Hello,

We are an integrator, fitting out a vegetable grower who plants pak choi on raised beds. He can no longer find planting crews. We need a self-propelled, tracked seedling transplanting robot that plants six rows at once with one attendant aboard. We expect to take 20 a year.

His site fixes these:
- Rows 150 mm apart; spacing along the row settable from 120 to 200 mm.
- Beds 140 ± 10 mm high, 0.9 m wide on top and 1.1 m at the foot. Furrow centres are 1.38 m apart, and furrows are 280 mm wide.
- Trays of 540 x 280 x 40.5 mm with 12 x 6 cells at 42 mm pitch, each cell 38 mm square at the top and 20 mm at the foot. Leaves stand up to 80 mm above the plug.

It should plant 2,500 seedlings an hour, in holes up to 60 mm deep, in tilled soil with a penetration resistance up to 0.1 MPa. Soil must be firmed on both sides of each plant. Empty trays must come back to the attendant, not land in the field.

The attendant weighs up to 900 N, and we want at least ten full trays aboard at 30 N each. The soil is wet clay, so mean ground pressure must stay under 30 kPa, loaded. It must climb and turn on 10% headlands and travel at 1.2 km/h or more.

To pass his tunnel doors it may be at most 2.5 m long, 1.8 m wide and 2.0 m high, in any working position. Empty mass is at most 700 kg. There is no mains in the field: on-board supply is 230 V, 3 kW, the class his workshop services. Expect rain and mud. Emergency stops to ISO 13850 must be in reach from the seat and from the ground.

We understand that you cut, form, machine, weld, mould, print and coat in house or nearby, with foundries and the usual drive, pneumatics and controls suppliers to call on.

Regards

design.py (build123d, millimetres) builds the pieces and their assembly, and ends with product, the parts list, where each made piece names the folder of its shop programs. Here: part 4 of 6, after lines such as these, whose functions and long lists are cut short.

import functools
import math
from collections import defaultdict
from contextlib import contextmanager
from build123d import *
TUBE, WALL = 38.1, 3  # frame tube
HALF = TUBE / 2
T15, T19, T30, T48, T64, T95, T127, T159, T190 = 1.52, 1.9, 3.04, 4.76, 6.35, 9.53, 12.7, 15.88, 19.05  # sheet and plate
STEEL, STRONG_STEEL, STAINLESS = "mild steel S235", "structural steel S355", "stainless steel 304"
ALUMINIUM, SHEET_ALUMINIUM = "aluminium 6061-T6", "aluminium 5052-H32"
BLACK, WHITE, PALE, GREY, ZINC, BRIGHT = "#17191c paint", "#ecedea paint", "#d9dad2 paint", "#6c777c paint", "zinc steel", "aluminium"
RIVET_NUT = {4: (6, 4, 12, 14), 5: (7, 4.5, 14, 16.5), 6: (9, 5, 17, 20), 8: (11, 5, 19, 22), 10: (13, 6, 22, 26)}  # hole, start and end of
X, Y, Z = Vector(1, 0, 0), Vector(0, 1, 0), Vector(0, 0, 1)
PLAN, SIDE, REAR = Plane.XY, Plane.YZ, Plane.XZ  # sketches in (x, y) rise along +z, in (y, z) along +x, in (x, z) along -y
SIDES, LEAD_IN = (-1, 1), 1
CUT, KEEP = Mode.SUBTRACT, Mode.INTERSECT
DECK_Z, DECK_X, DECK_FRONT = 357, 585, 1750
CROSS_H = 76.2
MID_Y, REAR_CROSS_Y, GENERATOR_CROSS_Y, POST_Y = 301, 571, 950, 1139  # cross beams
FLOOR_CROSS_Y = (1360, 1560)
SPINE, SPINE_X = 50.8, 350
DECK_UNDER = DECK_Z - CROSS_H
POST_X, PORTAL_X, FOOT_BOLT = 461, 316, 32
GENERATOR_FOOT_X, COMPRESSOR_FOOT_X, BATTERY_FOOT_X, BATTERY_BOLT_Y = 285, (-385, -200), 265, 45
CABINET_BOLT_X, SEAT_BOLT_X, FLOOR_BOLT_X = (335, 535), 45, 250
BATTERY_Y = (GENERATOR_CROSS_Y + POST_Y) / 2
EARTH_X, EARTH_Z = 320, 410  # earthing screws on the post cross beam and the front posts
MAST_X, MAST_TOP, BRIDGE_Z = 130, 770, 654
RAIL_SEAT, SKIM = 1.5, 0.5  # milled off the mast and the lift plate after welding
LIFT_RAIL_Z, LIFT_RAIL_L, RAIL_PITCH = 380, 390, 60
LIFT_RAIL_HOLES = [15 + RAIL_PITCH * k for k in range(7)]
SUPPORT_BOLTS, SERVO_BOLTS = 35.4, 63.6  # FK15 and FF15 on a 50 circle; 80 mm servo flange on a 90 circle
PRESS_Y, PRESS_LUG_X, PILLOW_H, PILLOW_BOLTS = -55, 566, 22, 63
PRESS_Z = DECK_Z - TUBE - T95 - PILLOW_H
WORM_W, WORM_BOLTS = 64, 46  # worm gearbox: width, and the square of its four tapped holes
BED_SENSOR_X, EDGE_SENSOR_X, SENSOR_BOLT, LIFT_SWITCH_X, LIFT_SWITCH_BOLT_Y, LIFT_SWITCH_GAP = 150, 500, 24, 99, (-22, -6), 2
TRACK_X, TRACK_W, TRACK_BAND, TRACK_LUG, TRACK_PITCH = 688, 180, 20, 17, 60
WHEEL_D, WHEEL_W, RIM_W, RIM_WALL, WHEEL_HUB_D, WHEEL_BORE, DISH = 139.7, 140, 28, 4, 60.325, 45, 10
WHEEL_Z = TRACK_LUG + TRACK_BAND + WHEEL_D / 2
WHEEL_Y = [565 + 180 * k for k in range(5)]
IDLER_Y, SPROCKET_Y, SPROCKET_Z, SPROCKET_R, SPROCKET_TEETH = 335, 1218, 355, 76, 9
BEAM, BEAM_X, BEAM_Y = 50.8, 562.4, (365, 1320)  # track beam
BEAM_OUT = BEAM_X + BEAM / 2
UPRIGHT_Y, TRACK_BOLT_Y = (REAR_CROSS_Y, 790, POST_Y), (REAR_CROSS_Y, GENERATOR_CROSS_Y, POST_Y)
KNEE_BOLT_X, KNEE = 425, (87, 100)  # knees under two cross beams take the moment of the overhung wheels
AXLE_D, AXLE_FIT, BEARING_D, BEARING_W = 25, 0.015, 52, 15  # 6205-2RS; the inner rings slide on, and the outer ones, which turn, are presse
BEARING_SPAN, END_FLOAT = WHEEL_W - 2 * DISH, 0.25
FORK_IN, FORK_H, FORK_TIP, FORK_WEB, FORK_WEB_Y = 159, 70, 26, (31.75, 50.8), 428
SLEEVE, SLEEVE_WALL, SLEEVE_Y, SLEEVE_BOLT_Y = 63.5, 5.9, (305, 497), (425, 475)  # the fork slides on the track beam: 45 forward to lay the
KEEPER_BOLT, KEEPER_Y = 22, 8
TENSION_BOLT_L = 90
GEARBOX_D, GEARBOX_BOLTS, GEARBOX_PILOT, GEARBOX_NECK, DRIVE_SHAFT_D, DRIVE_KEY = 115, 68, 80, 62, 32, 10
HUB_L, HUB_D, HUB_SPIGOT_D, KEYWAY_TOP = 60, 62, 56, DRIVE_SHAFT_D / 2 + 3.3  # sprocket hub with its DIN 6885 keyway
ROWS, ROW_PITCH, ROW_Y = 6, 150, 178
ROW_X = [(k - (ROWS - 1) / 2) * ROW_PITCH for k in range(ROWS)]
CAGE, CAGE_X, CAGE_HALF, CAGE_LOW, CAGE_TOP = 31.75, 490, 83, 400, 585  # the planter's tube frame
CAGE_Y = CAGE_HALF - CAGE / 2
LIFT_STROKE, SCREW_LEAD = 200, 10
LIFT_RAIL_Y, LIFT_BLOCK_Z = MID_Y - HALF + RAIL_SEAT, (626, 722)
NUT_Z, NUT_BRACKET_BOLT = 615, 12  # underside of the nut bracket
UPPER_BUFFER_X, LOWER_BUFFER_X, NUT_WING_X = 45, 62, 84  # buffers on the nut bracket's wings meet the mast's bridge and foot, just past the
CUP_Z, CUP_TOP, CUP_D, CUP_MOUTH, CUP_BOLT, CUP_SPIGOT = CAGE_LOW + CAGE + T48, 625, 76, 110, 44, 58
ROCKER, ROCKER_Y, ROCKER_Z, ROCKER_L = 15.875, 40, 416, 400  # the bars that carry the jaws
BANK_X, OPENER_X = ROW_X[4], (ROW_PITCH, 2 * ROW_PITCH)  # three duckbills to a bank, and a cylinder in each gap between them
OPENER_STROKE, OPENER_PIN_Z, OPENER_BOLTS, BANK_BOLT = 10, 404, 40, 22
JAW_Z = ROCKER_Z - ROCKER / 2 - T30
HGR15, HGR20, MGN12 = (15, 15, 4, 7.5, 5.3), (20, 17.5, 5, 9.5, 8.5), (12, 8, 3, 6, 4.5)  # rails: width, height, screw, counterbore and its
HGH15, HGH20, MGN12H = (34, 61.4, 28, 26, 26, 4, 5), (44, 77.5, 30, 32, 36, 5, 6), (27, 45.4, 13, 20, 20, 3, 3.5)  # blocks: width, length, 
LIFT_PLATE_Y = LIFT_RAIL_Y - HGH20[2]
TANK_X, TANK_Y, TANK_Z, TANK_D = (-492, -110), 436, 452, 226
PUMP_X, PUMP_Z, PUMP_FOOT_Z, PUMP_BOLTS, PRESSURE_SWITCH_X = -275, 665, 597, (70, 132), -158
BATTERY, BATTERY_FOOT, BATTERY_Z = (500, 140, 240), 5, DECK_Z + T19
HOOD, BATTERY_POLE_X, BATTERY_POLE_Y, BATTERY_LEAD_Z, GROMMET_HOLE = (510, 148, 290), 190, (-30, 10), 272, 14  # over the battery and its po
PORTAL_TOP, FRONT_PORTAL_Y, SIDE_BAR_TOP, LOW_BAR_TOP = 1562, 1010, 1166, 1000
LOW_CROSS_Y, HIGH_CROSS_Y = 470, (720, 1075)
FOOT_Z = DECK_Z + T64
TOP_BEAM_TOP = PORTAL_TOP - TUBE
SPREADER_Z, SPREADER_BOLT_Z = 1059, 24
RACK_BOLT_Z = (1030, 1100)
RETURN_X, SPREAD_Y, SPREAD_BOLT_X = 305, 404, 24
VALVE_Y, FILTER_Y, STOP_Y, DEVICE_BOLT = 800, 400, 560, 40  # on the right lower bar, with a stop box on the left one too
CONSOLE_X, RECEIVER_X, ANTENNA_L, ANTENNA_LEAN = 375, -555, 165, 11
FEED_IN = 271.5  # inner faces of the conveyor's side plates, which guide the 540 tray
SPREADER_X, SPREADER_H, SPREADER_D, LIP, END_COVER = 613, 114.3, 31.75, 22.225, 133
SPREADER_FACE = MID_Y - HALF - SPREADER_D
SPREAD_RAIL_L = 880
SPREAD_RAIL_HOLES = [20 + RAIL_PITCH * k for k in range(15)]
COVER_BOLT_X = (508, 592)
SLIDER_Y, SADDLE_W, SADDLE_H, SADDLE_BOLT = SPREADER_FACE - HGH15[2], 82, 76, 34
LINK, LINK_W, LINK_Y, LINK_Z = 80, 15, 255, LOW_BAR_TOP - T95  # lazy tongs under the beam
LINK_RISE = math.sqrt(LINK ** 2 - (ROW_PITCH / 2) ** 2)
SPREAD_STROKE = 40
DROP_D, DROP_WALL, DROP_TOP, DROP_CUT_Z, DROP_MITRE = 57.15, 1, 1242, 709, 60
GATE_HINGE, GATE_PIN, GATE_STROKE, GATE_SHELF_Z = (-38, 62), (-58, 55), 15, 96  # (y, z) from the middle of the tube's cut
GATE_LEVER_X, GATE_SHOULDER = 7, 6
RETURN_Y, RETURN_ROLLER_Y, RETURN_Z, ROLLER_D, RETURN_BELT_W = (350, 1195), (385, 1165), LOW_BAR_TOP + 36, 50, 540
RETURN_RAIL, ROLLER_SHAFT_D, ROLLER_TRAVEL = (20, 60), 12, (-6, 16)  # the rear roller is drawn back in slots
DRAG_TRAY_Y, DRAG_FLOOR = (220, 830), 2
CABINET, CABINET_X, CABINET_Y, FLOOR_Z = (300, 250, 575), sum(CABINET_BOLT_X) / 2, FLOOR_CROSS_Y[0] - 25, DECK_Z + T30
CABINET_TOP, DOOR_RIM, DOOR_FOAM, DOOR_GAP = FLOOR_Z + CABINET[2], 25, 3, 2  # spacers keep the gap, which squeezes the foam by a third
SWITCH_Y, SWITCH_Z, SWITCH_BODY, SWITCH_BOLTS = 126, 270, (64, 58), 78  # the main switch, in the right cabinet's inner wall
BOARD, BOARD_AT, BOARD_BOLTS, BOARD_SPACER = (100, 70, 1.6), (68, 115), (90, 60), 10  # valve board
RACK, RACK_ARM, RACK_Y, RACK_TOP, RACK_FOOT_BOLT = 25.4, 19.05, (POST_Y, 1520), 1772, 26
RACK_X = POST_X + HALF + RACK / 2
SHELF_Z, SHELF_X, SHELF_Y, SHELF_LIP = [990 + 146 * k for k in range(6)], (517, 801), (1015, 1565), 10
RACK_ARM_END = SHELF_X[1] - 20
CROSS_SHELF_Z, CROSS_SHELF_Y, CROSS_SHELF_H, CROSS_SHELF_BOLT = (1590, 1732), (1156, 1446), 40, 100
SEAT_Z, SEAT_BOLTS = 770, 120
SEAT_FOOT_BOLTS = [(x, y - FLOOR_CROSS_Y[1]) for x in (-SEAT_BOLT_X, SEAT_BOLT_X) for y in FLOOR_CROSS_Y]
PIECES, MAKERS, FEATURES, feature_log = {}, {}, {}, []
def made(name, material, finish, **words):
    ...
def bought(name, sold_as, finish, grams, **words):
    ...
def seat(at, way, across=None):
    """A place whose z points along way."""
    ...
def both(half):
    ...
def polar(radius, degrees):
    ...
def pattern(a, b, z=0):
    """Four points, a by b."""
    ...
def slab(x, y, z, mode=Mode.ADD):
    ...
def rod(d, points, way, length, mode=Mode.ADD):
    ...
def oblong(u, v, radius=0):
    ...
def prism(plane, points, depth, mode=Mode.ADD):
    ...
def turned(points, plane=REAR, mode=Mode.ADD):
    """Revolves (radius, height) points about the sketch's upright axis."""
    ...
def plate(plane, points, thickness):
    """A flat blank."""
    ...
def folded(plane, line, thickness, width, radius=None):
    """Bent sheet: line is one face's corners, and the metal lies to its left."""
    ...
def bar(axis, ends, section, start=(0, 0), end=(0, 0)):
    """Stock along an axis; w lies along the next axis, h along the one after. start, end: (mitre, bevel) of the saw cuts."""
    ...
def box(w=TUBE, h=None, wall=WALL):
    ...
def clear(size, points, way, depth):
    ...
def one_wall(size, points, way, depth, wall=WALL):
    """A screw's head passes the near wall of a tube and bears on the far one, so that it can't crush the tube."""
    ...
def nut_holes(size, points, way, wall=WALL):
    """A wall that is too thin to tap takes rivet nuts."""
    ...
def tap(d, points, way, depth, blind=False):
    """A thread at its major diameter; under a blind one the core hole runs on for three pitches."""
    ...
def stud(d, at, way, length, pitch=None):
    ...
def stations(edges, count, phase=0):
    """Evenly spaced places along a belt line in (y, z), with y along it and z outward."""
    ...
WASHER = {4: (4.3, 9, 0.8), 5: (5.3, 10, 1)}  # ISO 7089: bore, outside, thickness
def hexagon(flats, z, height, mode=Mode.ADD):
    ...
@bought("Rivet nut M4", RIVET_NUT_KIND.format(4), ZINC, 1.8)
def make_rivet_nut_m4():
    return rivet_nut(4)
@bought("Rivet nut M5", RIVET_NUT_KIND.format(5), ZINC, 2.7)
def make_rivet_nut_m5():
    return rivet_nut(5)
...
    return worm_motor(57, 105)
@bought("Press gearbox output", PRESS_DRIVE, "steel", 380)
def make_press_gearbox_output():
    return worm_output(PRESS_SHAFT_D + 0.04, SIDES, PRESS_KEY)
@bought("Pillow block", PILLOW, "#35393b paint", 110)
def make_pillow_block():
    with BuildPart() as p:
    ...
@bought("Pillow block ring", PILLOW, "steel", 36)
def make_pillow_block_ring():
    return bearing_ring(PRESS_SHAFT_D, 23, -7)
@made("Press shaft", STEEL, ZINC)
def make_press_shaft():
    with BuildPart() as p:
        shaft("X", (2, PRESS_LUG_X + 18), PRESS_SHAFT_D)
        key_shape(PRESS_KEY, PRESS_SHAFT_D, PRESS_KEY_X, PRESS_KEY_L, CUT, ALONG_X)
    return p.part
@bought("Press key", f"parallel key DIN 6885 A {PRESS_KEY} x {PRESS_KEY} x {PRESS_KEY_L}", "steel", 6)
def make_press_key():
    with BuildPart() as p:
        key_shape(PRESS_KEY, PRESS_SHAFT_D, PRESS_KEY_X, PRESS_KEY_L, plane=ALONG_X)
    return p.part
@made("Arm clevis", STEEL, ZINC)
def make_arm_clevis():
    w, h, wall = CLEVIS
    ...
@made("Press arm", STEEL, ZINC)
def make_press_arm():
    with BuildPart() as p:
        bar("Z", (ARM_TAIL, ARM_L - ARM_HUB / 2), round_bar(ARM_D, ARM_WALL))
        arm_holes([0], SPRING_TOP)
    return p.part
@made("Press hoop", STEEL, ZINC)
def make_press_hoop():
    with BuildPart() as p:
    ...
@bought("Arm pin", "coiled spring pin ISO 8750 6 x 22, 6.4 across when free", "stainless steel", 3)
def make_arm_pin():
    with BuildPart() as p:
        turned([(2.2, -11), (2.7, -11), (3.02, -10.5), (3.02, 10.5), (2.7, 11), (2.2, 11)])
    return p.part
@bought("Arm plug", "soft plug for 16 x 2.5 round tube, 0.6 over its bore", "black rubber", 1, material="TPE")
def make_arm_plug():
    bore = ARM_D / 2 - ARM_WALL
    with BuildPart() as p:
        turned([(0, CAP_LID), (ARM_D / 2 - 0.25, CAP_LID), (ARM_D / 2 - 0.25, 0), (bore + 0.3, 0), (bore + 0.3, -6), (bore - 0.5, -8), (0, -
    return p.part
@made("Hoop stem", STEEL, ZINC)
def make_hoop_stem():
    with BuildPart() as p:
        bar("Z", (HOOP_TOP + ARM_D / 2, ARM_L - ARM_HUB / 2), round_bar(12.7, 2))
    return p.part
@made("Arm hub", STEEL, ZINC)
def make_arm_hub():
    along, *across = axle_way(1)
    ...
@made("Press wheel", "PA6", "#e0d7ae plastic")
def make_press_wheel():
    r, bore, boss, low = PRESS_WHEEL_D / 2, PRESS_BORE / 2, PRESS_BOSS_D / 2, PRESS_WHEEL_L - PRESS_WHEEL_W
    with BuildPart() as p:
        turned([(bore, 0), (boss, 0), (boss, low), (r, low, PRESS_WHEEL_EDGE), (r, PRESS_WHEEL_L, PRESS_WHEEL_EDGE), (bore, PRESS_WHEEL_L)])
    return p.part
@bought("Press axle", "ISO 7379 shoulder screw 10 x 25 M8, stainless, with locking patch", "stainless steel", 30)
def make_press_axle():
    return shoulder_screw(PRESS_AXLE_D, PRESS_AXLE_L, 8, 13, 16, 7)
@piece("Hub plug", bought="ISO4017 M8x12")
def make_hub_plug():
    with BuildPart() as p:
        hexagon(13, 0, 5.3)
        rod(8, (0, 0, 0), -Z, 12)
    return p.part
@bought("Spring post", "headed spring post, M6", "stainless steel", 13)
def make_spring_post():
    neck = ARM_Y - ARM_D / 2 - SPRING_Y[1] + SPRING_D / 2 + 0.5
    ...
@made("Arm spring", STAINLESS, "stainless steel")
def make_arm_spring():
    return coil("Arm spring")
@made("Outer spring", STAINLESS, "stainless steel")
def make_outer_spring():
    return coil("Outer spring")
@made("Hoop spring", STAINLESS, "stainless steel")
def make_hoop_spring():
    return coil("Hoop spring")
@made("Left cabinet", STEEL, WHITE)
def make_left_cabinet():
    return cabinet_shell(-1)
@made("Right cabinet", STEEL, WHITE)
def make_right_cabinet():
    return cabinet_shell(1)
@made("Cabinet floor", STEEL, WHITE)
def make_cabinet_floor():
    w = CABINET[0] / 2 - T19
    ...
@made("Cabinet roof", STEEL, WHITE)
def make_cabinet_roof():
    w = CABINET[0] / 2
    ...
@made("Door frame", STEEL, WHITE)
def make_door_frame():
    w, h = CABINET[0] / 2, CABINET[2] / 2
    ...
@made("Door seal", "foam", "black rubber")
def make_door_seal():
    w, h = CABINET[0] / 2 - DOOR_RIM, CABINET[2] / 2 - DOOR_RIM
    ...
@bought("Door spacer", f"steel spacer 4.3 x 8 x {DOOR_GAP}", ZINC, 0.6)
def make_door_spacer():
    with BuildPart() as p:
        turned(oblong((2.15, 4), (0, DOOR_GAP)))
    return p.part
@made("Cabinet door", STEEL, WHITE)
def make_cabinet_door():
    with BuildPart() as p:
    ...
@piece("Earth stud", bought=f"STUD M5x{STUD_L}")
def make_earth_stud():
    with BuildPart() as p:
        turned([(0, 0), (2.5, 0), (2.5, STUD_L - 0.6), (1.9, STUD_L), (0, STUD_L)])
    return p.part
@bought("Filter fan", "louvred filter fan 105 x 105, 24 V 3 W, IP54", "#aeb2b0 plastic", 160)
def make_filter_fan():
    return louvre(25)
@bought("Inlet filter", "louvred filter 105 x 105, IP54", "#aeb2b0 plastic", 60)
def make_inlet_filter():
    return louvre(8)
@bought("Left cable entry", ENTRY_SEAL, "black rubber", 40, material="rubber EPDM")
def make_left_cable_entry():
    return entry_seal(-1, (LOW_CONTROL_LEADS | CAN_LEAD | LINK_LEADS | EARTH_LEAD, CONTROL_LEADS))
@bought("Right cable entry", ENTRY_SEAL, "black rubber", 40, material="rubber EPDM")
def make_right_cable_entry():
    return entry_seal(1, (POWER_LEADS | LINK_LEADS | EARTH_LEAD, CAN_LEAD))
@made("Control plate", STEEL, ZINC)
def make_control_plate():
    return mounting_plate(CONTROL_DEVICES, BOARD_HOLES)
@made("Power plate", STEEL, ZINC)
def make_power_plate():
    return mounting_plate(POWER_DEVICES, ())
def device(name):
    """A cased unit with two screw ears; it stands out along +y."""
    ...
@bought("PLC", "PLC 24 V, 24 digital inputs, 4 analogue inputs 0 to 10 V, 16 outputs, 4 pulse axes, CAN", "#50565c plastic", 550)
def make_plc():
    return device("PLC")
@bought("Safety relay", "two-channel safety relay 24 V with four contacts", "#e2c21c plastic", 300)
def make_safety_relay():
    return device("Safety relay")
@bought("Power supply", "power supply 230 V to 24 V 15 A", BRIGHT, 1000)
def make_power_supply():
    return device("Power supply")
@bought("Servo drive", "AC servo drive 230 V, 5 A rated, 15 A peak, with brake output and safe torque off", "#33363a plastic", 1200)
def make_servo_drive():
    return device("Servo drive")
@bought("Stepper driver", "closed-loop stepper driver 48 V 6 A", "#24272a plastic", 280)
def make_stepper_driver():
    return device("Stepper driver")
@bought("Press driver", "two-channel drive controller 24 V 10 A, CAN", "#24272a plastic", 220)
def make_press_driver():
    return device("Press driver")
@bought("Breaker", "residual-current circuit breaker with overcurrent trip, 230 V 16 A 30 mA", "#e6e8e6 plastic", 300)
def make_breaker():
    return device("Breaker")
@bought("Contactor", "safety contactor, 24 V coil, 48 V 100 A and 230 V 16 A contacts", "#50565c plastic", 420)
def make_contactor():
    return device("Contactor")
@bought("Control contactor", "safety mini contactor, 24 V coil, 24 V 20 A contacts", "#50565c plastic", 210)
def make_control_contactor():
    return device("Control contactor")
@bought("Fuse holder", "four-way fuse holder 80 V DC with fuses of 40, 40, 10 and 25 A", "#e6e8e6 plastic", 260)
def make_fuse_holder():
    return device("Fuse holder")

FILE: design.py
@bought("Main switch", "lockable four-pole main switch, two poles 48 V DC 100 A and two 230 V 25 A, with covered terminals, IP65", "#e2c21c plastic", 420)
def make_main_switch():
    width, depth = SWITCH_BODY
    with BuildPart() as p:
        prism(PLAN, oblong(both(SWITCH_BOLTS / 2 + 7), both(SWITCH_BOLTS / 2 + 7), 5), 6)
        prism(PLAN.offset(-depth), oblong(both(width / 2), both(width / 2), 3), depth)
        rod(58, (0, 0, 0), Z, 16)
        prism(PLAN, oblong(both(7), both(29), 5), 34)
        clear(4, pattern(SWITCH_BOLTS, SWITCH_BOLTS), Z, 6)
    return p.part


@bought("Charger", "battery charger 230 V to 48 V 20 A", BRIGHT, 2100)
def make_charger():
    return device("Charger")


@bought("Charger relay", "relay with 230 V coil and 16 A break contact, on a screw base", "#e6e8e6 plastic", 70)
def make_charger_relay():
    return device("Charger relay")


@bought("Track driver", "brushless drive controller 48 V, 30 A rated, 60 A peak, with brake output, CAN", "#24272a paint", 850)
def make_track_driver():
    return device("Track driver")


@made("Valve board", "FR4", "green")
def make_valve_board():
    with BuildPart() as p:
        prism(PLAN, oblong(both(BOARD[0] / 2), both(BOARD[1] / 2)), BOARD[2])
        rod(3.2, pattern(*BOARD_BOLTS), Z, BOARD[2], CUT)  # M3
    return p.part


@bought("Board spacer", f"hexagon spacer M3 x {BOARD_SPACER}, male and female", "brass", 2.2)
def make_board_spacer():
    with BuildPart() as p:
        hexagon(5.5, 0, BOARD_SPACER)
        stud(3, (0, 0, 0), -Z, 5)
        tap(3, [(0, 0, BOARD_SPACER)], -Z, 8)
    return p.part


# ======== Fittings on the upper frame; z points away from the bar that carries them, and y up
def back_strap(half=DEVICE_BOLT + 9):
    slab(both(half), both(13), (0, 4))
    clear(5, [(x, 0, 0) for x in both(DEVICE_BOLT)], Z, 4)


STOP_BOX = "yellow control box with two-channel emergency stop button and start button, IP65"


@bought("Stop box", STOP_BOX, "#e2c21c plastic", 260)
def make_stop_box():
    with BuildPart() as p:
        back_strap()
        prism(PLAN, oblong(both(48), (12, 66), 6), 85)
        rod(22, (26, 66, 45), Y, 7)
    return p.part


@bought("Stop button", STOP_BOX, "#b3202a plastic", 20)
def make_stop_button():
    with BuildPart() as p:
        turned([(0, 0), (11, 0), (11, 12), (19, 14), (19, 24, 6), (0, 26)])
    return p.part


CONSOLE = "drive console 24 V with a two-axis hold-to-run joystick, mode switch, and a display with keys for spacing and depth, CAN, IP65"
JOYSTICK_AT = seat((-24, 66, 88), Y)


@bought("Console", CONSOLE, "#e9e6d8 plastic", 520)
def make_console():
    with BuildPart() as p:
        back_strap()
        prism(PLAN, oblong(both(48), (12, 66), 6), 118)
        slab(both(38), (65, 66), (12, 52), CUT)  # display
        rod(18, (26, 66, 88), Y, 8)
        slab((23, 29), (66, 84), (78, 98))  # mode switch
    return p.part


@bought("Joystick", CONSOLE, "black rubber", 90)
def make_joystick():
    with BuildPart() as p:
        turned([(0, 0), (20, 0), (20, 4), (6, 24), (6, 36), (12, 44), (12, 68, 8), (0, 68)])
    return p.part


@bought("Radio receiver", "radio remote control receiver 24 V with antenna, CAN and a two-channel stop output, IP65, sold with its hand transmitter", "#e6e8e6 plastic", 240)
def make_radio_receiver():  # its case lies behind the spreader beam
    with BuildPart() as p:
        slab(both(SENSOR_BOLT + 8), both(10), (0, 4))
        prism(PLAN, oblong(both(SENSOR_BOLT - 7), both(48), 4), 28)
        rod(6, (-12, 40, 10), (*polar(1, 90 - ANTENNA_LEAN), 0), ANTENNA_L)
        clear(4, [(x, 0, 0) for x in both(SENSOR_BOLT)], Z, 4)
    return p.part


@bought("Valve manifold", "manifold with eight 5/2 solenoid valves, 24 V 2.5 W each, a dump valve with its own plug at the inlet, and a block for sensor plugs", BRIGHT, 1700)
def make_valve_manifold():
    with BuildPart() as p:
        back_strap()
        slab(both(88), (12, 40), (0, 58))
        slab((88, 110), (12, 68), (0, 58))  # sensor plugs
        slab((-113, -88), (12, 68), (0, 58))  # dump valve
        for k in range(8):
            slab((21 * k - 82.5, 21 * k - 64.5), (40, 68), (0, 78))
    return p.part


@bought("Air filter", "shut-off valve, water separator and regulator G1/4 with gauge, set to 0.4 MPa", "#c9c6ba paint", 620)
def make_air_filter():
    with BuildPart() as p:
        back_strap()
        slab(both(46), (-52, -12), (0, 46))
        rod(38, [(x, -52, 23) for x in both(24)], -Y, 78)
        rod(30, (-18, -12, 28), Y, 42)
        rod(38, (-22, -32, 46), Z, 16)
    return p.part


@bought("Blow gun", "air blow gun with hanging eye", "#2f62c4 plastic", 95)
def make_blow_gun():
    with BuildPart() as p:
        rod(20, (0, 0, 0), Z, 5)
        prism(PLAN, [(-48, -8, 3), (22, -8, 4), (26, -34, 6), (14, -98, 5), (-10, -98, 5), (-6, -38, 6), (-20, -36), (-30, -80, 2), (-36, -78, 2), (-30, -28), (-48, -24, 3)], 22)
        clear(6, [(0, 0, 0)], Z, 5)
    return p.part


# ======== Racks and seat
def rack_tube(size):
    return box(size, wall=2)


@made("Rear rack post", ALUMINIUM, PALE)
def make_rear_rack_post():
    with BuildPart() as p:
        bar("Z", (0, RACK_TOP - CAP_LID - CABINET_TOP - T48), rack_tube(RACK))
        one_wall(6, [(RACK / 2, 0, z - CABINET_TOP - T48) for z in RACK_BOLT_Z], -X, RACK, 2)
    return p.part


@made("Front rack post", ALUMINIUM, PALE)
def make_front_rack_post():
    with BuildPart() as p:
        bar("Z", (0, RACK_TOP - CAP_LID - CABINET_TOP - T48), rack_tube(RACK))
    return p.part


@bought("Rack post cap", "ribbed plastic plug for 25 x 25 x 2 tube", "#d9dad2 plastic", 3, material="HDPE")
def make_rack_post_cap():
    return tube_cap(rack_tube(RACK))


@bought("Rack arm cap", "ribbed plastic plug for 19 x 19 x 2 tube", "#d9dad2 plastic", 2, material="HDPE")
def make_rack_arm_cap():
    return tube_cap(rack_tube(RACK_ARM))


@made("Rack foot", ALUMINIUM, PALE)
def make_rack_foot():
    with BuildPart() as p:
        plate(PLAN, oblong(both(RACK_FOOT_BOLT + 10), both(20), 4), T48)
        clear(5, [(x, 0, 0) for x in both(RACK_FOOT_BOLT)], Z, T48)
    return p.part


@made("Rack arm", ALUMINIUM, PALE)
def make_rack_arm():
    with BuildPart() as p:
        bar("X", (RACK / 2, RACK_ARM_END - RACK_X), rack_tube(RACK_ARM))
    return p.part


@made("Rack rail", ALUMINIUM, PALE)
def make_rack_rail():
    with BuildPart() as p:
        bar("Y", (RACK / 2, RACK_Y[1] - RACK_Y[0] - RACK / 2), rack_tube(RACK_ARM))
        nut_holes(4, [(0, sum(CROSS_SHELF_Y) / 2 - RACK_Y[0] + y, RACK_ARM / 2) for y in both(CROSS_SHELF_BOLT)], -Z, 2)
    return p.part


@made("Shelf", SHEET_ALUMINIUM, PALE)
def make_shelf():
    w, length = (SHELF_X[1] - SHELF_X[0]) / 2, SHELF_Y[1] - SHELF_Y[0]
    with BuildPart() as p:
        folded(REAR.offset(-length), [(-w - SHELF_LIP, SHELF_LIP), (-w, 0), (w, 0), (w + SHELF_LIP, SHELF_LIP)], T19, length)
    return p.part


@made("Cross shelf", SHEET_ALUMINIUM, PALE)
def make_cross_shelf():
    w, half = (CROSS_SHELF_Y[1] - CROSS_SHELF_Y[0]) / 2, RACK_X + RACK_ARM / 2
    with BuildPart() as p:
        folded(SIDE.offset(-half), [(-w, CROSS_SHELF_H), (-w, 0), (w, 0), (w, CROSS_SHELF_H)], T19, 2 * half)
        clear(4, pattern(2 * RACK_X, 2 * CROSS_SHELF_BOLT), Z, T19)
    return p.part


@made("Seat foot", STEEL, BLACK)
def make_seat_foot():
    with BuildPart() as p:
        plate(PLAN, oblong(both(SEAT_BOLT_X + 20), (FLOOR_CROSS_Y[0] - FLOOR_CROSS_Y[1] - 20, 45), 6), T127)
        clear(8, [(x, y, 0) for x, y in SEAT_FOOT_BOLTS], Z, T127)
    return p.part


@made("Seat post", STEEL, BLACK)
def make_seat_post():
    with BuildPart() as p:
        bar("Z", (0, SEAT_Z - FLOOR_Z - T127 - T64), box(SPINE))
    return p.part


@made("Seat plate", STEEL, BLACK)
def make_seat_plate():
    with BuildPart() as p:
        plate(PLAN, oblong(both(SEAT_BOLTS / 2 + 14), both(SEAT_BOLTS / 2 + 14), 8), T64)
        clear(6, pattern(SEAT_BOLTS, SEAT_BOLTS), Z, T64)
        rod(12, (0, 0, 0), Z, T64, CUT)
    return p.part


@bought("Seat", "blow-moulded seat shell with backrest and four M6 inserts", "#1560bd plastic", 2400)
def make_seat():
    with BuildPart() as p:
        prism(SIDE.offset(-200), [(-175, 0, 12), (195, 0, 60), (235, 310, 12), (205, 314, 12), (165, 32, 50), (-175, 38, 16)], 400)
        prism(REAR.offset(-240), oblong(both(200), (-80, 314), 70), 420, KEEP)
        tap(6, pattern(SEAT_BOLTS, SEAT_BOLTS), Z, 14)
    return p.part


# ======== Places, joins and order of assembly
PLACES, BODIES = defaultdict(list), {"frame": []}
JOINS, JOINTS, LOOPS, COUPLES, DRIVES, SPRINGS, STOPS, CABLES, ORDER = ([] for _ in range(9))
benches, owners = [ORDER], ["frame"]


def copy_at(name, place, owner=None):
    PLACES[name].append(place if isinstance(place, Location) else Pos(*place))
    copy = f"{name}-{len(PLACES[name])}"
    BODIES.setdefault(owner or owners[-1], []).append(copy)
    return copy


def step(copies, way, travel):
    """way: the side it comes from, or a list of moves from its place outward. "wound" stands for a belt or chain that is laid on slack and then tightened"""
    how = {"in_place": way} if isinstance(way, str) else {"path": way} if isinstance(way, list) else {"from": Vector(way).normalized(), "travel": travel}
    benches[-1].append({"put": copies, **how})


def put(name, place, way=Z, travel=60, **joins):
    copy = copy_at(name, place)
    step([copy], way, travel)
    JOINS.extend([copy, other, how] for how, others in joins.items() for other in ([others] if isinstance(others, str) else others))
    return copy


def put_unit(parts, place, way=Z, travel=60):
    """The parts of one bought unit, each with its body and, if it has one, its own place in the unit."""
    copies = [copy_at(name, place * own[0] if own else place, owner) for name, owner, *own in parts]
    step(copies, way, travel)
    return copies

def fasteners(name, sold_as, points, way, travel, frame, aside=None):
    PIECES.setdefault(name, {"bought": sold_as})
    places = [frame * seat(at, way) for at in points]
    copies = [copy_at(name, place) for place in places]
    for copy, place in zip(copies, places):
        step([copy], [Plane(place).z_dir * travel, *aside] if aside else Plane(place).z_dir, travel)
    return copies


def screws(d, length, points, way, frame=Location(), aside=None):
    """Cap screws; points lie under the heads, and way is the side the key comes from."""
    return fasteners(f"Screw M{d}x{length}", f"ISO4762 M{d}x{length}", points, way, length + 2, frame, aside)


def screws_on_washers(d, length, points, way, aside=None):
    fasteners(f"Washer M{d}", f"ISO7089 M{d}", points, way, 5, Location(), aside)
    screws(d, length, [Vector(at) + way * WASHER[d][2] for at in points], way, aside=aside)


def set_screws(d, length, points, way, frame=Location()):
    return fasteners(f"Set screw M{d}x{length}", f"ISO4026 M{d}x{length}", points, way, length + 2, frame)


def nuts(d, points, way, frame=Location(), aside=None):
    return fasteners(f"Lock nut M{d}", f"ISO7040 M{d}", points, way, 14, frame, aside)


def set_rivet_nuts(*copies):
    """Into all the holes that these copies have for them, after welding and coating."""
    for copy in copies:
        name, number = copy.rsplit("-", 1)
        MAKERS[name]()
        for hole in (f for f in FEATURES[name] if "nut" in f):
            place = PLACES[name][int(number) - 1] * seat(hole["at"], -hole["way"])
            put(f"Rivet nut M{hole['nut']}", place, Plane(place).z_dir, RIVET_NUT[hole["nut"]][3] + 2, crimp=copy)


@contextmanager
def body(name):
    owners.append(name)
    yield name
    owners.pop()


@contextmanager
def group(name, way=Z, travel=60):
    """Built aside, then put in as one."""
    benches.append([])
    yield
    steps = benches.pop()
    benches[-1].append({"group": name, "steps": steps})
    step(["@" + name], way, travel)


def joint(name, kind, on, at, axis, travel=None, **words):
    """A joint and the body that it moves share their name."""
    JOINTS.append({"name": name, "type": kind, "on": on, "moves": name, "at": Vector(at), "axis": Vector(axis), **({"range": list(travel)} if travel else {}), **words})
    return name


def drive(name, by, rated, peak, speed, **words):
    DRIVES.append({"joint": name, "by": list(by), "rated": rated, "peak": peak, "speed": speed, **words})


def hand(side):
    return "left" if side < 0 else "right"


def build_deck():
    z, beam_z = DECK_Z - HALF, DECK_Z - CROSS_H / 2
    rows = [("Mid cross beam", MID_Y), ("Rear cross beam", REAR_CROSS_Y), ("Generator cross beam", GENERATOR_CROSS_Y), ("Post cross beam", POST_Y)] + [("Floor cross beam", y) for y in FLOOR_CROSS_Y]
    mid = put("Mid cross beam", (0, MID_Y, beam_z))
    spines = [put("Spine", (x, MID_Y, DECK_UNDER - SPINE / 2), -Z, weld=mid) for x in both(SPINE_X)]
    beams = [mid] + [put(name, (0, y, beam_z), weld=spines) for name, y in rows[1:]]
    rear = [put("Deck rear side", Pos(s * (DECK_X - HALF), HALF, z) * Rot(0, 90 - 90 * s, 0), weld=beams[:2]) for s in SIDES]
    front = [put("Deck front side", Pos(s * (DECK_X - HALF), DECK_FRONT - HALF, z) * Rot(180, 90 - 90 * s, 0), weld=beams[5]) for s in SIDES]
    tail = put("Deck rear tube", (0, HALF, z), weld=rear)
    nose = put("Deck front tube", (0, DECK_FRONT - HALF, z), weld=front)
    bearers = [put("Battery bearer", (x, BATTERY_Y, z), weld=beams[2:4]) for x in both(BATTERY_FOOT_X)]
    for s in SIDES:
        put("Press shaft lug", (s * PRESS_LUG_X, PRESS_Y, PRESS_Z + PILLOW_H), -Z, weld=tail)
    put("Press drive lug", (WORM_W / 2, PRESS_Y, PRESS_Z), -Y, weld=tail)
    with group("mast"):  # welded and machined as one, before its foot is welded to the deck
        foot = put("Mast foot", (0, MID_Y, DECK_Z), weld=mid)
        posts = [put("Mast post", (x, MID_Y, PAD_Z), weld=foot) for x in both(MAST_X)]
        put("Mast bridge", (0, MID_Y, BRIDGE_Z), -Y, 80, weld=posts)
        put("Mast top", (0, MID_Y, MAST_TOP), weld=posts)
    for beam, (_, y) in list(zip(beams, rows))[1:]:
        for s in SIDES:
            put("Beam cap", seat((s * DECK_X, y, beam_z), X * s), X * s, 20, press=beam)
    for spine, x in zip(spines, both(SPINE_X)):
        for e, y in ((-1, MID_Y - HALF), (1, FLOOR_CROSS_Y[1] + HALF)):
            put("Spine cap", seat((x, y, DECK_UNDER - SPINE / 2), Y * e), Y * e, 20, press=spine)
    set_rivet_nuts(*beams, *bearers, tail, nose)
    put("Floor plate", (0, FLOOR_CROSS_Y[0], DECK_Z))
    screws(6, 16, [(x, DECK_FRONT - HALF, DECK_Z + T30) for x in both(FLOOR_BOLT_X)], Z)
    return beams[1:4]


def build_wheel(name, side, y, way, travel):
    """A double wheel with its two bearings and the spacer between them."""
    out, middle = X * side, seat((side * TRACK_X, y, WHEEL_Z), X * side)
    joint(name, "hinge", "frame", middle.position, X)
    with group(name, way, travel):
        with body(name):
            hub = put("Wheel hub", middle)
            for end in SIDES:
                disc = put("Wheel disc", middle * Pos(0, 0, end * (BEARING_SPAN / 2 - 7) - T48 / 2), out * end, 20, weld=hub)
                rim = put("Wheel rim", middle * Pos(0, 0, end * (WHEEL_W - RIM_W) / 2), out * end, 30, weld=disc)
        for end in SIDES:
            if end > 0:
                put("Bearing spacer", middle * Pos(0, 0, BEARING_W - BEARING_SPAN / 2), out, BEARING_SPAN)
            rings = put_unit([("Wheel bearing inner", "frame"), ("Wheel bearing outer", name)], middle * Pos(0, 0, end * (BEARING_SPAN - BEARING_W) / 2 - BEARING_W / 2), out * end, 30)
            JOINS.append([rings[1], hub, "press"])
    return rim


def build_idler(side):
    """The fork slides onto the track beam from behind; the tension bolt pushes it back, and two screws clamp it."""
    out, name, flip = X * side, f"{hand(side)} idler", Rot(0, 90 - 90 * side, 0)
    x = side * (FORK_X - SLEEVE / 2)

    def on_axle(distance):
        return seat((side * distance, IDLER_Y, WHEEL_Z), out)

    with group(f"{name} fork", -Y, 150):
        sleeve = put("Fork sleeve", Pos(x, SLEEVE_Y[0], WHEEL_Z) * flip)
        put("Fork end", (x, SLEEVE_Y[0], WHEEL_Z), -Y, weld=sleeve)
        leg = put("Fork leg", Pos(side * FORK_X, IDLER_Y, WHEEL_Z) * flip, out, weld=sleeve)
        web = put("Fork web", Pos(side * (FORK_X + T95), FORK_WEB_Y, WHEEL_Z) * flip, out, weld=leg)
        put("Fork leg", Pos(side * (FORK_OUT - T95), IDLER_Y, WHEEL_Z) * flip, out, weld=web)
        with group(f"{name} and spacers", -Y, 120):
            rim = build_wheel(name, side, IDLER_Y, out, 20)
            put("Inner idler spacer", on_axle(FORK_X + T95), -out, 20)
            put("Outer idler spacer", on_axle(BEARING_OUT), out, 20)
        put("Idler axle", on_axle(FORK_X), out, 190)
        put("Axle keeper", Pos(side * FORK_OUT, IDLER_Y, WHEEL_Z) * flip, out, 10)
        screws(6, 12, [(side * (FORK_OUT + T30), IDLER_Y + KEEPER_Y, WHEEL_Z + z) for z in both(KEEPER_BOLT)], out)
    put("Tension nut", seat((x, SLEEVE_Y[0] - T95, WHEEL_Z), -Y), -Y, 20)
    put("Tension bolt", seat((x, BEAM_Y[0] - T95 - TENSION_BOLT_L, WHEEL_Z), -Y), -Y, TENSION_BOLT_L + 2)
    for y in SLEEVE_BOLT_Y:
        put("Tension nut", seat((side * (FORK_X - SLEEVE), y, WHEEL_Z), -out), -out, 20)
    screws(10, 20, [(side * (AXLE_IN - 20), y, WHEEL_Z) for y in SLEEVE_BOLT_Y], -out)
    return {name: rim}


def build_track(side, cross_beams):
    out, x, name, flip = X * side, side * BEAM_X, f"{hand(side)} track", Rot(0, 90 - 90 * side, 0)
    face = seat((side * (BEAM_OUT - T159), SPROCKET_Y, SPROCKET_Z), out)
    with group(f"{name} frame", -Z, 100):
        beam = put("Track beam", Pos(x, BEAM_Y[0], WHEEL_Z) * flip)
        uprights = [put("Track upright", (x, y, WHEEL_Z + BEAM / 2), weld=beam) for y in UPRIGHT_Y]
        top_bar = put("Track top bar", (x, REAR_CROSS_Y, DECK_UNDER - T127 / 2), weld=uprights)
        for upright, y in zip(uprights[::2], UPRIGHT_Y[::2]):
            knee = Pos(side * (BEAM_X - BEAM / 2), y, DECK_UNDER - T127) * Rot(0, 0, 90 - 90 * side)
            put("Knee gusset", knee, -out, weld=[upright, put("Knee bar", knee * Pos(0, 0, T127 / 2), -out, weld=top_bar)])
        put("Track motor plate", (side * (BEAM_OUT - T159 / 2) - T159 / 2, SPROCKET_Y, SPROCKET_Z), out, weld=[beam, uprights[2]])
        put("Track beam end", (x, BEAM_Y[0], WHEEL_Z), -Y, weld=beam)
        put("Track beam cap", seat((x, BEAM_Y[1], WHEEL_Z), Y), Y, 20, press=beam)
    screws(10, 16, [(x, y, DECK_UNDER + WALL) for y in TRACK_BOLT_Y], Z, aside=[Z * CROSS_H])
    for cross, y in zip(cross_beams, TRACK_BOLT_Y):
        put("Hole plug", (x, y, DECK_Z), Z, 15, snap=cross)
    screws(10, 30, [(side * KNEE_BOLT_X, y, DECK_UNDER - T127) for y in UPRIGHT_Y[::2]], -Z)

    joint(name, "hinge", "frame", (side * TRACK_X, SPROCKET_Y, SPROCKET_Z), X)
    drive(name, put_unit([("Track gearmotor", "frame"), ("Track gearmotor shaft", name)], face, [out * -130, Z * 200]), 180, 360, 300, brake=True)
    screws(8, 30, pattern(GEARBOX_BOLTS, GEARBOX_BOLTS, T159), Z, face)
    with body(name):
        with group(f"{name} sprocket", out, 90):
            hub = put("Sprocket hub", face * Pos(0, 0, SHAFT_TIP - HUB_L))
            first_window = Plane(stations(TRACK_LINE, TRACK_LINKS)[0]).z_dir
            sprocket = put("Track sprocket", seat((side * (TRACK_X - T190 / 2), SPROCKET_Y, SPROCKET_Z), out, first_window), out, 30, weld=hub)
        put("Shaft washer", face * Pos(0, 0, SHAFT_TIP), out, 10)
        screws(10, 25, [(0, 0, SHAFT_TIP + T48)], Z, face)

    wheels = build_idler(side)
    for k, y in enumerate(WHEEL_Y, 1):
        put("Road axle", seat((side * AXLE_IN, y, WHEEL_Z), out), out, 60)
        put("Shaft washer", seat((side * AXLE_IN, y, WHEEL_Z), -out), -out, 10)
        screws(10, 25, [(side * (AXLE_IN - T48), y, WHEEL_Z)], -out)
        put("Axle collar", seat((side * BEAM_OUT, y, WHEEL_Z), out), out, 170)
        wheels[f"{hand(side)} road wheel {k}"] = build_wheel(f"{hand(side)} road wheel {k}", side, y, out, 150)
        put("Axle washer", seat((side * BEARING_OUT, y, WHEEL_Z), out), out, 20)
        screws(10, 25, [(side * (BEARING_OUT + T48), y, WHEEL_Z)], out)
    belt = put("Track belt", (side * TRACK_X, 0, 0), "wound")
    COUPLES.extend({"follows": follower, "drive": name, "between": [wheel, sprocket], "belt": belt} for follower, wheel in wheels.items())


def build_bank(side):
    """Three duckbills on two rockers, opened by two cylinders through pins in the rockers' levers."""
    bank, pins = f"{hand(side)} duckbills", [Vector(side * x, ROW_Y, OPENER_PIN_Z) for x in OPENER_X]
    rockers = {}
    with group(f"{bank} bank", -Z, 100):
        for end, word in ((-1, "rear"), (1, "front")):
            pivot = Vector(side * BANK_X, ROW_Y + end * ROCKER_Y, ROCKER_Z)
            name = rockers[end] = joint(f"{hand(side)} {word} jaws", "hinge", "planter lift", pivot, X * end)
            LOOPS.append({"type": "slot", "between": [name, bank], "at": pins[1], "axis": X, "along": Y})
            with body(name), group(name, Y * end, 80):
                rocker = put("Rocker", Pos(pivot))
                for pin in pins:
                    put("Rocker lever", Pos(pin.X + end * 3, pivot.Y, ROCKER_Z) * Rot(0, 0, 90 + 90 * end), Y * -end, 20, weld=rocker)
                for k in (-1, 0, 1):
                    place = Pos(pivot.X + k * ROW_PITCH, ROW_Y, JAW_Z) * Rot(0, 0, 90 - 90 * end)
                    with group(f"{name} {k + 2}", -Z, 30):
                        put("Duckbill jaw", place, -Z, 30, weld=put("Jaw flange", place))
                screws(5, 12, [(pivot.X + x, pivot.Y, JAW_Z) for x in JAW_BOLTS], -Z)
            if end < 0:
                for s in SIDES:
                    put("Bank plate", (pivot.X + s * BANK_PLATE_X, ROW_Y, ROCKER_Z), X * s, 20)
            with body(name):
                for s in SIDES:
                    put("Rocker pivot", seat(pivot + X * s * (ROCKER_L / 2 + 10), X * s), X * s, 25)
        with body(bank):
            for pin in pins:
                clevis = put("Opener clevis", Pos(pin), Z, 40)
                put("Opener pin", seat(pin - X * 11, X), X, 23, press=clevis)
    screws(5, 16, [(x, ROW_Y + y, CUP_Z) for x, y in BANK_BOLTS if x * side > 0], Z)


def build_planter():
    lift, mast = "planter lift", Vector(0, MID_Y, 0)
    joint(lift, "slide", "frame", (0, MID_Y, NUT_Z), Z, (-LIFT_STROKE, 0))
    for x in both(MAST_X):
        frame = seat((x, LIFT_RAIL_Y, LIFT_RAIL_Z), -Y, Z)
        fit_rail("Lift rail", HGR20, LIFT_RAIL_HOLES, 16, frame)
        with body(lift):
            for z in LIFT_BLOCK_Z[::-1]:
                put("Lift block", frame * Pos(z - LIFT_RAIL_Z, 0, 0), -Z, z - LIFT_RAIL_Z + 45)

    screw_body = joint("lift screw", "hinge", "frame", mast + Z * NUT_Z, Z)
    with group("ball screw", -Y, 100):
        spindle, nut = put_unit([("Ball screw", screw_body), ("Ball nut", lift, Pos(0, 0, NUT_Z + T159 - PAD_Z))], Pos(mast + Z * PAD_Z))
        with body(lift):
            put("Nut bracket", Pos(mast + Z * NUT_Z), -Z, 280)
            screws(6, 20, nut_bolts(NUT_Z + T159 + 10), Z, Pos(mast))
            for s in SIDES:
                put("Upper lift buffer", (s * UPPER_BUFFER_X, MID_Y, NUT_Z + T159), Z, 15)
                put("Lower lift buffer", seat((s * LOWER_BUFFER_X, MID_Y, NUT_Z), -Z), -Z, 15)
        ring = put_unit([("Floating support", "frame"), ("Floating support ring", screw_body)], Pos(mast + Z * PAD_Z), -Z, 30)[1]
        JOINS.append([ring, spindle, "press"])
    screws(5, 16, pattern(SUPPORT_BOLTS, SUPPORT_BOLTS, PAD_Z + 9), Z, Pos(mast))
    put_unit([("Fixed support", "frame"), ("Fixed support sleeve", screw_body)], Pos(mast + Z * BRIDGE_TOP), Z, 140)
    screws(5, 25, pattern(SUPPORT_BOLTS, SUPPORT_BOLTS, BRIDGE_TOP + 15), Z, Pos(mast))
    coupling = mast + Z * (MOTOR_Z - 69)
    with body(screw_body):
        set_screws(4, 5, [mast + Vector(0, -12.5, BRIDGE_TOP + 22)], -Y)
        put("Screw key", Pos(mast + Z * SCREW_KEY_Z), Y, 10)
        put("Lift coupling", Pos(coupling), Z, 80)
        motor = put_unit([("Lift motor", "frame"), ("Lift motor shaft", screw_body)], Pos(mast + Z * MOTOR_Z), Z, 50)
        set_screws(6, 10, [coupling + Vector(0, -16, 9), coupling + Vector(0, -19.5, 46)], -Y)
    screws(6, 20, pattern(SERVO_BOLTS, SERVO_BOLTS, MOTOR_Z + 9), Z, Pos(mast))
    COUPLES.append({"follows": screw_body, "drive": lift, "ratio": -360 / SCREW_LEAD, "between": [spindle, nut], "unit": True})
    drive(lift, motor, 1350, 4000, 300, brake=True)
    put("Lift switch", (LIFT_SWITCH_X, MID_Y, MAST_TOP), -Y)
    screws(3, 20, [(LIFT_SWITCH_X, MID_Y + y, MAST_TOP - 12) for y in LIFT_SWITCH_BOLT_Y], -Z)

    with body(lift):
        with group("planter", [Y * -12, Z * 600]):
            low, high, corner = CAGE_LOW + CAGE / 2, CAGE_TOP - CAGE / 2, CAGE_X - CAGE / 2
            lower = [put("Cage rail", (0, ROW_Y - CAGE_Y, low))]
            posts = {(s, -1): put("Cage post", (s * corner, ROW_Y - CAGE_Y, CAGE_LOW), weld=lower[0]) for s in SIDES}
            for s in SIDES:
                ends = [put("Cage end rail", (s * corner, ROW_Y, z), Y, weld=posts[s, -1]) for z in (low, high)]
                posts[s, 1] = put("Cage post", (s * corner, ROW_Y + CAGE_Y, CAGE_LOW), Y, weld=ends)
            lower.append(put("Cage rail", (0, ROW_Y + CAGE_Y, low), Y, weld=[posts[s, 1] for s in SIDES]))
            put("Cup plate", (0, ROW_Y, CUP_Z - T48), weld=lower)
            upper = [put("Cage rail", (0, ROW_Y + e * CAGE_Y, high), weld=[posts[s, e] for s in SIDES]) for e in SIDES]
            put("Lift plate", (0, LIFT_PLATE_Y, CAGE_TOP), weld=upper[1])
            for (s, e), post in posts.items():
                put("Cage cap", (s * corner, ROW_Y + e * CAGE_Y, CAGE_TOP - CAP_LID), Z, 20, press=post)
            for side in SIDES:
                build_bank(side)
                bank, tops = f"{hand(side)} duckbills", [Pos(side * x, ROW_Y, CUP_Z) for x in OPENER_X]
                joint(bank, "slide", lift, tops[1].position, -Z, (0, OPENER_STROKE))
                for top in tops:
                    drive(bank, put_unit([("Opener cylinder", lift), ("Opener rod", bank)], top, [Z * 25, Y * -120]), 420, 500, 70)
                    screws(6, 16, pattern(OPENER_BOLTS, OPENER_BOLTS, -T48), -Z, top)
        screws(5, 14, [(x, LIFT_PLATE_Y - T95 + SKIM, z) for x, z in LIFT_BLOCK_BOLTS], -Y)
        screws(8, 25, [(x, LIFT_PLATE_Y - T95 + SKIM, NUT_Z + T159 / 2) for x in both(NUT_BRACKET_BOLT)], -Y)
        for x in ROW_X:
            put("Cup", (x, ROW_Y, CUP_Z), Z, 220)
            for dx in both(CUP_BOLT):
                put("Cup screw", seat((x + dx, ROW_Y, CUP_Z - T48), -Z), -Z, 20)


def build_power():
    battery = Pos(0, BATTERY_Y, BATTERY_Z)
    put("Battery tray", (0, BATTERY_Y, DECK_Z))
    put("Battery", battery)
    with group("battery hood", Z, HOOD[2]):
        hood = put("Battery hood", battery)
        put("Battery hood wall", battery * Pos(0, -HOOD[1] / 2 - T15, 0), -Y, weld=hood)
        put("Battery hood wall", battery * Pos(0, HOOD[1] / 2, 0), Y, weld=hood)
        for y in BATTERY_POLE_Y:
            put("Grommet", battery * seat((HOOD[0] / 2 + T15, y, BATTERY_LEAD_Z), X), X, 20, snap=hood)
    screws(6, 20, pattern(2 * BATTERY_FOOT_X, 2 * BATTERY_BOLT_Y, BATTERY_FOOT + T15), Z, battery)
    put("Air tank", (0, TANK_Y, TANK_Z), Z, 600)
    screws(6, 16, [(x, y, DECK_Z + 5) for x in COMPRESSOR_FOOT_X for y in (MID_Y, REAR_CROSS_Y)], Z)
    put("Generator", (0, REAR_CROSS_Y, DECK_Z))
    screws(8, 20, [(x, y, DECK_Z + 5) for x in both(GENERATOR_FOOT_X) for y in (REAR_CROSS_Y, GENERATOR_CROSS_Y)], Z)
    put("Air pump", (PUMP_X, TANK_Y, PUMP_Z))
    screws(6, 14, pattern(*PUMP_BOLTS, PUMP_FOOT_Z + 5), Z, Pos(PUMP_X, TANK_Y, 0))
    for x, y in ((BED_SENSOR_X, HALF), *((x, DECK_FRONT - HALF) for x in both(EDGE_SENSOR_X))):  # the bed's height at the planter, and its two shoulders ahead
        put("Bed sensor", (x, y, DECK_Z - TUBE), -Z)
        screws(4, 12, [(x + dx, y, DECK_Z - TUBE - 4) for dx in both(SENSOR_BOLT)], -Z)


def build_upper_frame():
    low, high, top = LOW_BAR_TOP - HALF, SIDE_BAR_TOP - HALF, PORTAL_TOP - HALF
    feet = [(s * x, y) for s in SIDES for x, y in ((POST_X, MID_Y), (POST_X, POST_Y), (PORTAL_X, HALF))]
    with group("upper frame", Z, 700):
        lower, upper, front_posts, portal_posts, beams, posts = {}, {}, {}, {}, {}, []
        cross = put("Rear lower cross bar", (0, LOW_CROSS_Y, low))
        put("Spread lug", (0, SPREAD_Y, LINK_Z), -Y, weld=cross)
        for s in SIDES:
            outward = Rot(0, 0, 90 - 90 * s)
            lower[s] = put(f"{hand(s).title()} lower bar", (s * POST_X, MID_Y, low), X * s, weld=cross)
            mid = put("Mid post", (s * POST_X, MID_Y, FOOT_Z), -Y, weld=lower[s])
            front_posts[s] = put("Front post", Pos(s * POST_X, POST_Y, FOOT_Z) * outward, Y, weld=lower[s])
            upper[s] = put("Upper side bar", (s * POST_X, MID_Y, high), weld=[mid, front_posts[s]])
            portal_posts[s] = put("Front portal post", Pos(s * POST_X, FRONT_PORTAL_Y, SIDE_BAR_TOP) * outward, weld=upper[s])
            posts += [mid, front_posts[s], None]
        front_cross = put("Front lower cross bar", (0, POST_Y, low), Y, weld=list(front_posts.values()))
        for y in HIGH_CROSS_Y:
            cross = put("Upper cross bar", (0, y, high), weld=list(upper.values()))
            for s in SIDES:
                put("Conveyor lug", (s * (FEED_IN + 1.5 * T64), y, SIDE_BAR_TOP), weld=cross)
        front_top = put("Front portal top", (0, FRONT_PORTAL_Y, top), weld=list(portal_posts.values()))
        for s in SIDES:
            beams[s] = put("Top beam", (s * PORTAL_X, TUBE, TOP_BEAM_TOP - HALF), -Z, weld=front_top)
            posts[2 if s < 0 else 5] = put("Rear portal post", Pos(s * PORTAL_X, HALF, FOOT_Z) * Rot(0, 0, 90 - 90 * s), -Y, weld=beams[s])
        rear_top = put("Rear portal top", (0, HALF, top), weld=posts[2::3])
        tray = put("Drag chain tray", (PORTAL_X + HALF, DRAG_TRAY_Y[1], TOP_BEAM_TOP), X, weld=beams[1])
        for post, (x, y) in zip(posts, feet):
            put("Foot plate", (x, y, DECK_Z), -Z, weld=post)
        for s in SIDES:
            put("Top beam cap", seat((s * PORTAL_X, FRONT_PORTAL_Y + HALF, TOP_BEAM_TOP - HALF), Y), Y, 20, press=beams[s])
            for e, y in ((-1, MID_Y - HALF), (1, POST_Y + HALF)):
                put("Tube cap", seat((s * POST_X, y, high), Y * e), Y * e, 20, press=upper[s])
        set_rivet_nuts(*posts, *lower.values(), front_cross, rear_top, front_top, tray)
    for x, y in feet:
        screws(8, 20, [(x + dx, y, FOOT_Z) for dx in both(FOOT_BOLT)], Z, aside=[Y * -60] if y == POST_Y else None)
    for s in SIDES:
        screws_on_washers(5, 12, [(s * EARTH_X, POST_Y, DECK_Z)], Z, [Z * 70, Y * 60])
        screws_on_washers(5, 12, [(s * (POST_X - HALF), POST_Y, EARTH_Z)], X * -s)


def build_drop_tube(k):
    """A tube with its collar, gate and gate cylinder."""
    tube, foot = f"tube {k + 1}", Pos(ROW_X[k], ROW_Y, DROP_CUT_Z)
    hinge, pin = foot.position + Vector(0, *GATE_HINGE), foot.position + Vector(0, *GATE_PIN)
    gate, rod_body = joint(f"gate flap {k + 1}", "hinge", tube, hinge, -X), joint(f"gate {k + 1}", "slide", tube, pin, Z, (0, GATE_STROKE))
    LOOPS.append({"type": "slot", "between": [gate, rod_body], "at": pin, "axis": X, "along": (hinge - pin).normalized()})
    with body(tube):
        with group(tube, -Y, 30):
            pipe = put("Drop tube", foot)
            put("Saddle", (ROW_X[k], ROW_Y, SPREADER_Z), Y, 40, weld=pipe)
            put("Gate bracket", foot, -Y, 30, weld=pipe)
            put("Collar", (ROW_X[k], ROW_Y, DROP_TOP), Z, 30, glue=pipe)
            shelf = foot * Pos(0, GATE_PIN[0], GATE_SHELF_Z)
            drive(rod_body, put_unit([("Gate cylinder", tube), ("Gate cylinder rod", rod_body)], shelf * Pos(0, 0, T30), Z, 50), 26, 31, 75)
            put("Cylinder nut", shelf * Pos(0, 0, -4) * Rot(0, 0, 30), -Z, 40)
            with body(rod_body):
                put("Gate rod end", Pos(pin), -Z, 20)
            with body(gate), group(gate, [X.cross(GATE_RUN) * -2, Z * -120]):
                flap = put("Gate", foot * Rot(-DROP_MITRE, 0, 0) * Pos(0, 0, -GATE_GAP))
                put("Gate lever", foot * Pos(GATE_LEVER_X, 0, 0), -Y, 30, weld=flap)
            put("Gate pivot", seat(hinge + X * (GATE_CHEEK_X - GATE_SHOULDER), -X), -X, 18)
            nuts(5, [hinge + X * (GATE_CHEEK_X + T30)], X)
            with body(rod_body):
                put("Gate pivot", seat(pin + X * (6.35 + GATE_SHOULDER), X), X, 18)
        screws(5, 8, [(ROW_X[k] + x, SLIDER_Y - T48 - T30, SPREADER_Z) for x in both(SADDLE_BOLT)], -Y)


def build_spreader():
    centre, angle = Vector(0, SPREADER_FACE, SPREADER_Z), math.degrees(math.asin(LINK_RISE / LINK))
    spread = joint("spread", "slide", "frame", (0, LINK_Y + LINK_RISE, LINK_Z), Y, (0, SPREAD_STROKE))
    with group("spreader", [Y * -12, X * 1300]):
        beam = put("Spreader beam", Pos(centre + Y * SPREADER_D / 2))
        set_rivet_nuts(*[put("Spreader lip", Pos(centre + Vector(0, -LIP / 2, z)), -Y, weld=beam) for z in both(LIP_Z)])
        fit_rail("Spreader rail", HGR15, SPREAD_RAIL_HOLES, 16, seat(centre - X * SPREAD_RAIL_L / 2, -Y))
        for k, x in enumerate(ROW_X):
            with body(joint(f"tube {k + 1}", "slide", "frame", centre + X * x, X)):
                put("Rail block", seat(centre + X * x, -Y), X, 900)
        for k, x in enumerate(ROW_X):
            with body(f"tube {k + 1}"):
                put("Slider", (x, SLIDER_Y, SPREADER_Z), -Y)
                screws_on_washers(4, 10, [(x + dx, SLIDER_Y - T48, SPREADER_Z + dz) for dx, dz, _ in pattern(*HGH15[3:5])], -Y)
            for layer, sign, drop in (("upper", 1, T48 + 0.15), ("lower", -1, 2 * T48 + 0.3)):
                with body(joint(f"{layer} link {k + 1}", "hinge", f"tube {k + 1}", (x, LINK_Y, LINK_Z), Z)):
                    put("Link" if 0 < k < ROWS - 1 else "End link", Pos(x, LINK_Y, LINK_Z - drop) * Rot(0, 0, sign * angle + 180 * (k == ROWS - 1)), -Z if sign < 0 else -Y, 80)
            with body(f"tube {k + 1}"):
                put("Link pin", seat((x, LINK_Y, LINK_Z - 10), -Z), -Z, 25)
        for k in range(1, ROWS):
            for sign, left, right in ((1, "upper", "lower"), (-1, "lower", "upper")):
                at, links = Vector(ROW_X[k] - ROW_PITCH / 2, LINK_Y + sign * LINK_RISE, LINK_Z), [f"{left} link {k}", f"{right} link {k + 1}"]
                if at.X == 0 and sign > 0:
                    LOOPS.extend({"between": [name, spread], "at": at, "axis": Z} for name in links)
                    continue
                LOOPS.append({"between": links, "at": at, "axis": Z})
                with body(links[sign > 0]):
                    put("Link nut", Pos(at), Y * sign, 80)
                    put("Link pin", seat(at - Z * 10, -Z), -Z, 25)
    screws(6, 16, [(x, MID_Y - HALF - 5, SPREADER_Z + z) for x in both(POST_X) for z in both(SPREADER_BOLT_Z)], -Y, aside=[Y * -SPREADER_D])
    for s in SIDES:
        put("Spreader end cover", Pos(s * SPREADER_X, SPREADER_FACE - LIP, SPREADER_Z) * Rot(0, 90 - 90 * s, 0), X * s, 150)
        screws(5, 12, [(s * x, SPREADER_FACE - LIP - T19, SPREADER_Z + z) for x in COVER_BOLT_X for z in both(LIP_Z)], -Y)
    drive(spread, put_unit([("Spread cylinder", "frame"), ("Spread cylinder rods", spread)], Pos(0, SPREAD_Y, LINK_Z) * Rot(0, 180, 0), [Z * -18, X * 200, Z * -50, Y * 50, X * 700]), 185, 250, 80)
    screws(4, 35, [(x, SPREAD_Y, LINK_Z - 25) for x in both(SPREAD_BOLT_X)], -Z)
    with body(spread):
        put("Pull plate", (0, LINK_Y + LINK_RISE, LINK_Z), [Y * 30, Z * 30])
        screws(4, 16, [(x, SPREAD_HEAD_Y, LINK_Z + T95) for x in both(22)], Z)
        put("Link pin", seat((0, LINK_Y + LINK_RISE, LINK_Z - 10), -Z), -Z, 25)
    for k in range(ROWS):
        build_drop_tube(k)


def build_return():
    drum, roller = (joint(name, "hinge", "frame", (0, y, RETURN_Z), X) for name, y in (("tray return", RETURN_ROLLER_Y[1]), ("return roller", RETURN_ROLLER_Y[0])))
    with group("tray return", Y, 900):
        driven = put_unit([("Return drum shaft", "frame"), ("Return drum", drum)], Pos(0, RETURN_ROLLER_Y[1], RETURN_Z))
        for s in SIDES:
            if s > 0:  # the belt goes on over the open side
                idle = put_unit([("Return roller shaft", "frame"), ("Return roller", roller)], Pos(0, RETURN_ROLLER_Y[0], RETURN_Z), X)
                belt = put("Return belt", (0, RETURN_ROLLER_Y[0], RETURN_Z), "wound")
            put("Return rail", (s * RETURN_X, RETURN_Y[0], LOW_BAR_TOP + RETURN_RAIL[1] / 2), X * s)
            screws(6, 30, [(s * (RETURN_X + RETURN_RAIL[0] / 2), RETURN_ROLLER_Y[1], RETURN_Z)], X * s)
        screws(6, 45, [(x, RETURN_Y[0], RETURN_Z) for x in both(RETURN_X)], -Y)  # they tension and track the belt
    screws(6, 14, [(x, y, LOW_BAR_TOP - WALL) for x in both(RETURN_X) for y in (LOW_CROSS_Y, POST_Y)], -Z, aside=[Z * -TUBE])
    drive(drum, driven, 1.5, 3, 680)
    COUPLES.append({"follows": roller, "drive": drum, "between": [idle[1], driven[1]], "belt": belt})
